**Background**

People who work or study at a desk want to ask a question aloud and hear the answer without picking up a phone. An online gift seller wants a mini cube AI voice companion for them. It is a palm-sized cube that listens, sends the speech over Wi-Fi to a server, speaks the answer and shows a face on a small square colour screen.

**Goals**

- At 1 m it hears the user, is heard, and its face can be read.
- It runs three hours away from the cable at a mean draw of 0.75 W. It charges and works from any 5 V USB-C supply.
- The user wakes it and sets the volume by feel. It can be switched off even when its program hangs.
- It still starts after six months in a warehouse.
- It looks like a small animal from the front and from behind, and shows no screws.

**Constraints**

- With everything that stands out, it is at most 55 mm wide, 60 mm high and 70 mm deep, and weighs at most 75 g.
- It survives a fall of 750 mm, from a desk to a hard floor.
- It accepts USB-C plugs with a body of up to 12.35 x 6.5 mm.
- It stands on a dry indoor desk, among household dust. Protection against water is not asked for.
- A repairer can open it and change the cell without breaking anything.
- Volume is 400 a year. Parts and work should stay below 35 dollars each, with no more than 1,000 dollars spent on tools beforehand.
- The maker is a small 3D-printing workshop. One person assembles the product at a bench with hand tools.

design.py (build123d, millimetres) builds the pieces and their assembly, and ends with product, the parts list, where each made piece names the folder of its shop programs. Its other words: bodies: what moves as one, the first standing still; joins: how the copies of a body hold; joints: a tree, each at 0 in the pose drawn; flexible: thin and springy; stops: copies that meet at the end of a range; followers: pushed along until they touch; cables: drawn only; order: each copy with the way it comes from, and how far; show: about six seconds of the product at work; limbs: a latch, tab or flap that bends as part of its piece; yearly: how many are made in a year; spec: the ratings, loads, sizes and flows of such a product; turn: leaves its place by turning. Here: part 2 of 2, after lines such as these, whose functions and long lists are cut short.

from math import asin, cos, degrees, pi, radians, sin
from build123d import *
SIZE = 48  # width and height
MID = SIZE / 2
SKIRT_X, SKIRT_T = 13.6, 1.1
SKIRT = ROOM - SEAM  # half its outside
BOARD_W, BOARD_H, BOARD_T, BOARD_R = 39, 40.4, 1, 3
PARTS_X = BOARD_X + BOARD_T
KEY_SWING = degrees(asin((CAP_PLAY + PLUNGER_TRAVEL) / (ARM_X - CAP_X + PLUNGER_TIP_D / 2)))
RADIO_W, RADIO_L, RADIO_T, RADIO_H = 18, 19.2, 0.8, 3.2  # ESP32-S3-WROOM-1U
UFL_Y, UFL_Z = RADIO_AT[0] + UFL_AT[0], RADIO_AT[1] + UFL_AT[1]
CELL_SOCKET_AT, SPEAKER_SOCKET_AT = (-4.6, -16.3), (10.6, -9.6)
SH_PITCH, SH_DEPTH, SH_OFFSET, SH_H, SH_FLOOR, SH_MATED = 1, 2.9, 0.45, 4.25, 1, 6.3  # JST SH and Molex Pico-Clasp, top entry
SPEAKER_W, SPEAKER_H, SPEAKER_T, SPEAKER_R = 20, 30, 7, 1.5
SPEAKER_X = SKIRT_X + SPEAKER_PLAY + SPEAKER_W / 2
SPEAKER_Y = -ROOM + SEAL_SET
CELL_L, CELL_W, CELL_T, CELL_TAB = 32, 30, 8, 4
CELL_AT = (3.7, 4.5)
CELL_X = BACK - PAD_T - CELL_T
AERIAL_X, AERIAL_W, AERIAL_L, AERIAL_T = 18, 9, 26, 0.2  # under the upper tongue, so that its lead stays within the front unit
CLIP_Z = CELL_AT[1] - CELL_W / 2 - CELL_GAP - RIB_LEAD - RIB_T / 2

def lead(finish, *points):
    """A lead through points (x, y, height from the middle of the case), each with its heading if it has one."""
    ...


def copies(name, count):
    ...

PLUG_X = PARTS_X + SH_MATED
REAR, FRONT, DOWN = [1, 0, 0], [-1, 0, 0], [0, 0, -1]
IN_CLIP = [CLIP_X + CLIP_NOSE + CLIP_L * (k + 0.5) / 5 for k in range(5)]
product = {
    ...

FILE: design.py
    # Rails, at their peaks: loud speech while the radio sends
    #   VBUS  5 V, 0.5 A     USB-C socket, through a 1.5 A fuse and a surge diode: charger, which limits this input, feeds VSYS first
    #                        and gives the cell up to 0.28 A of the rest
    #   VBAT  3.7 V, 1.15 A  cell, by the red and black leads of the three-pole 2 A plug; the yellow lead is its thermistor
    #   VSYS  3.3 to 4.4 V   1.15 A (0.2 A on average), from the charger, which adds from VBAT what VBUS lacks: amplifier, regulator, on/off controller
    #   +3V3  3.3 V, 0.6 A   regulator, switched by the on/off controller: radio module, microphones, display and backlight
    # Loads and inputs
    #   USB socket   a pull-down resistor of 5.1 kilohms on each of its two CC contacts, on the board; without them a USB-C source stays off
    #   speaker      class D amplifier, by the two-pole plug, 0.55 A at its peak
    #   display      serial bus of the module and a MOSFET for the backlight, by the flex
    #   microphones  I2S input of the module, on the board
    #   wake key     on/off controller, which passes it on to the module. A press switches on; held for 10 s it switches off, whatever
    #                the program does. Off, the cell gives under 20 uA
    #   volume keys  two inputs of the module, on the board; volume up, held while switching on, selects the boot loader
    #   antenna      U.FL socket of the module, by the coaxial lead
    # Cell and speaker leads are held in the fork. Beyond it they reach the front unit where it lies face down before the shell;
    # the case is then shut mouth up, so that their loops sink on the cell, away from the skirt.
    "cables": [
        *[lead(finish, (CELL_X + 1, CELL_AT[0] + CELL_L / 2 - CELL_TAB / 2, CELL_AT[1] + 8 - k, FRONT), (25.5, 15.5, 11.5 - k), (x - 0.5, 5, 3), (x, 0, CLIP_Z, DOWN),
               (x - 1, 5, -18), (x - 3, 13, -12), (x - 4.5, 16, 0), (x - 5, 9, 12), (x - 4.5, -3, 13), (x - 4, -8, 2), (22, CELL_SOCKET_AT[0] - 2 + k, -11),
               (PLUG_X, CELL_SOCKET_AT[0] + k * SH_PITCH, CELL_SOCKET_AT[1] + SH_OFFSET, FRONT))
          for k, x, finish in zip((-1, 0, 1), IN_CLIP[2:], ("red plastic", "yellow plastic", "black plastic"))],
        *[lead(finish, (SPEAKER_X + 2, SPEAKER_Y + SPEAKER_T, -3 + k, [0, 1, 0]), (x + 1, -5, -3), (x, 0, CLIP_Z, DOWN),
               (x - 0.5, -5, -18), (x - 3, -11, -12), (x - 6.5, -11, 1), (x - 7.5, -4, 10), (x - 7, 7, 9), (x - 5, 11, -1), (19, SPEAKER_SOCKET_AT[0] + SH_OFFSET, -8 - k),
               (PLUG_X, SPEAKER_SOCKET_AT[0] + SH_OFFSET, SPEAKER_SOCKET_AT[1] - k * SH_PITCH, FRONT))
          for k, x, finish in zip((-0.5, 0.5), IN_CLIP, ("black plastic", "red plastic"))],
        lead("grey plastic", (PARTS_X + RADIO_T + 1.7, UFL_Y + 3, UFL_Z, [0, 1, 0]), (11, 14.5, 10.5), (13, 16.5, 7.5), (16.5, 17, 6.5), (19.5, 17, 9),
             (19.5, 15, 15.5), (AERIAL_X, 9, 19), (AERIAL_X, 1.5, SKIRT - SKIRT_T - 0.7, [0, -1, 0])),
    ],
    "order": [
        {"put": ["Shell-1"]},
        {"put": ["Tail-1"], "from": REAR, "travel": 10},
        {"group": "speaker", "steps": [
            {"put": ["Speaker-1", "Speaker diaphragm-1", "Speaker mesh-1"]},
            {"put": ["Speaker gasket-1"], "from": [0, -1, 0], "travel": 10}]},
        {"put": ["@speaker"], "path": [[0, 11, 0], [-40, 0, 0]]},
        {"put": ["Key strip-1"], "path": [[0, -4, 0], [-40, 0, 0]]},
        {"put": ["Cell pad-1"], "from": FRONT, "travel": 45},
        {"group": "cell", "steps": [
            {"put": ["Cell-1", "Cell protection-1"]},
            {"put": ["Cell ribbon-1"], "from": [0, 1, 0], "travel": 15}]},
        # The cell passes under the upper front lip, and rises between its ribs
        {"put": ["@cell"], "path": [[-8, 0, 0], [0, 0, -1], [-37, 0, 0]]},
        {"group": "board", "steps": [
            {"put": ["Main board-1"]},
            {"put": ["USB socket-1", "USB tongue-1"], "from": REAR, "travel": 10},
            {"put": ["Radio module-1", "Radio shield-1", "Antenna socket-1"], "from": REAR, "travel": 10},
            *[{"put": list(pair), "from": REAR, "travel": 10} for pair in zip(copies("Switch body", 3), copies("Switch plunger", 3))],
            {"put": ["Flex connector-1", "Cell socket-1", "Speaker socket-1"], "from": REAR, "travel": 10}]},
        {"group": "front", "steps": [
            {"put": ["Bezel-1"]},
            {"put": ["Display gasket-1"], "from": REAR, "travel": 25},
            # The flex stands up at the open side of the skirt, and is looped into its connector once the board is screwed down
            {"put": ["Display glass-1", "Display backlight-1", "Display flex-1"], "from": REAR, "travel": 25},
            {"put": ["Display pad-1"], "from": REAR, "travel": 25},
            {"put": copies("Microphone mesh", 2), "from": REAR, "travel": 25},
            {"put": copies("Microphone boot", 2), "from": REAR, "travel": 25},
            # The socket is hooked into its opening, and the board swung down on the posts
            {"put": ["@board"], "turn": {"at": [PARTS_X, -BOARD_W / 2, MID], "axis": [0, 0, -1], "angle": 15}, "path": [[0, 3, 0], [25, 0, 0]]},
            {"put": copies("Board screw", 4), "from": REAR, "travel": 25},
            {"put": ["Antenna-1"], "path": [[0, 0, -4], [20, 0, 0]]},
            {"put": ["Antenna plug-1"], "from": REAR, "travel": 20},
            # These plugs hang on their leads from the shell, before which the front unit now lies face down
            {"put": ["Speaker plug-1", "Cell plug-1"], "from": REAR, "travel": 20}]},
        {"put": ["@front"], "from": FRONT, "travel": 30},
    ],
    "show": [
        {"move": {"wake": KEY_SWING}, "seconds": 0.6},
        {"light": True, "seconds": 0.4},
        {"move": {"wake": 0}, "seconds": 1},
        *[{"move": {key: at}, "seconds": 0.6} for key in ("volume up", "volume up", "volume down") for at in (KEY_SWING, 0)],
    ],
    "spec": {"grams": 65, "size": [None, SIZE, None], "volts": 5, "watts": 0.75, "run_hours": 3, "drop_mm": 750},
}
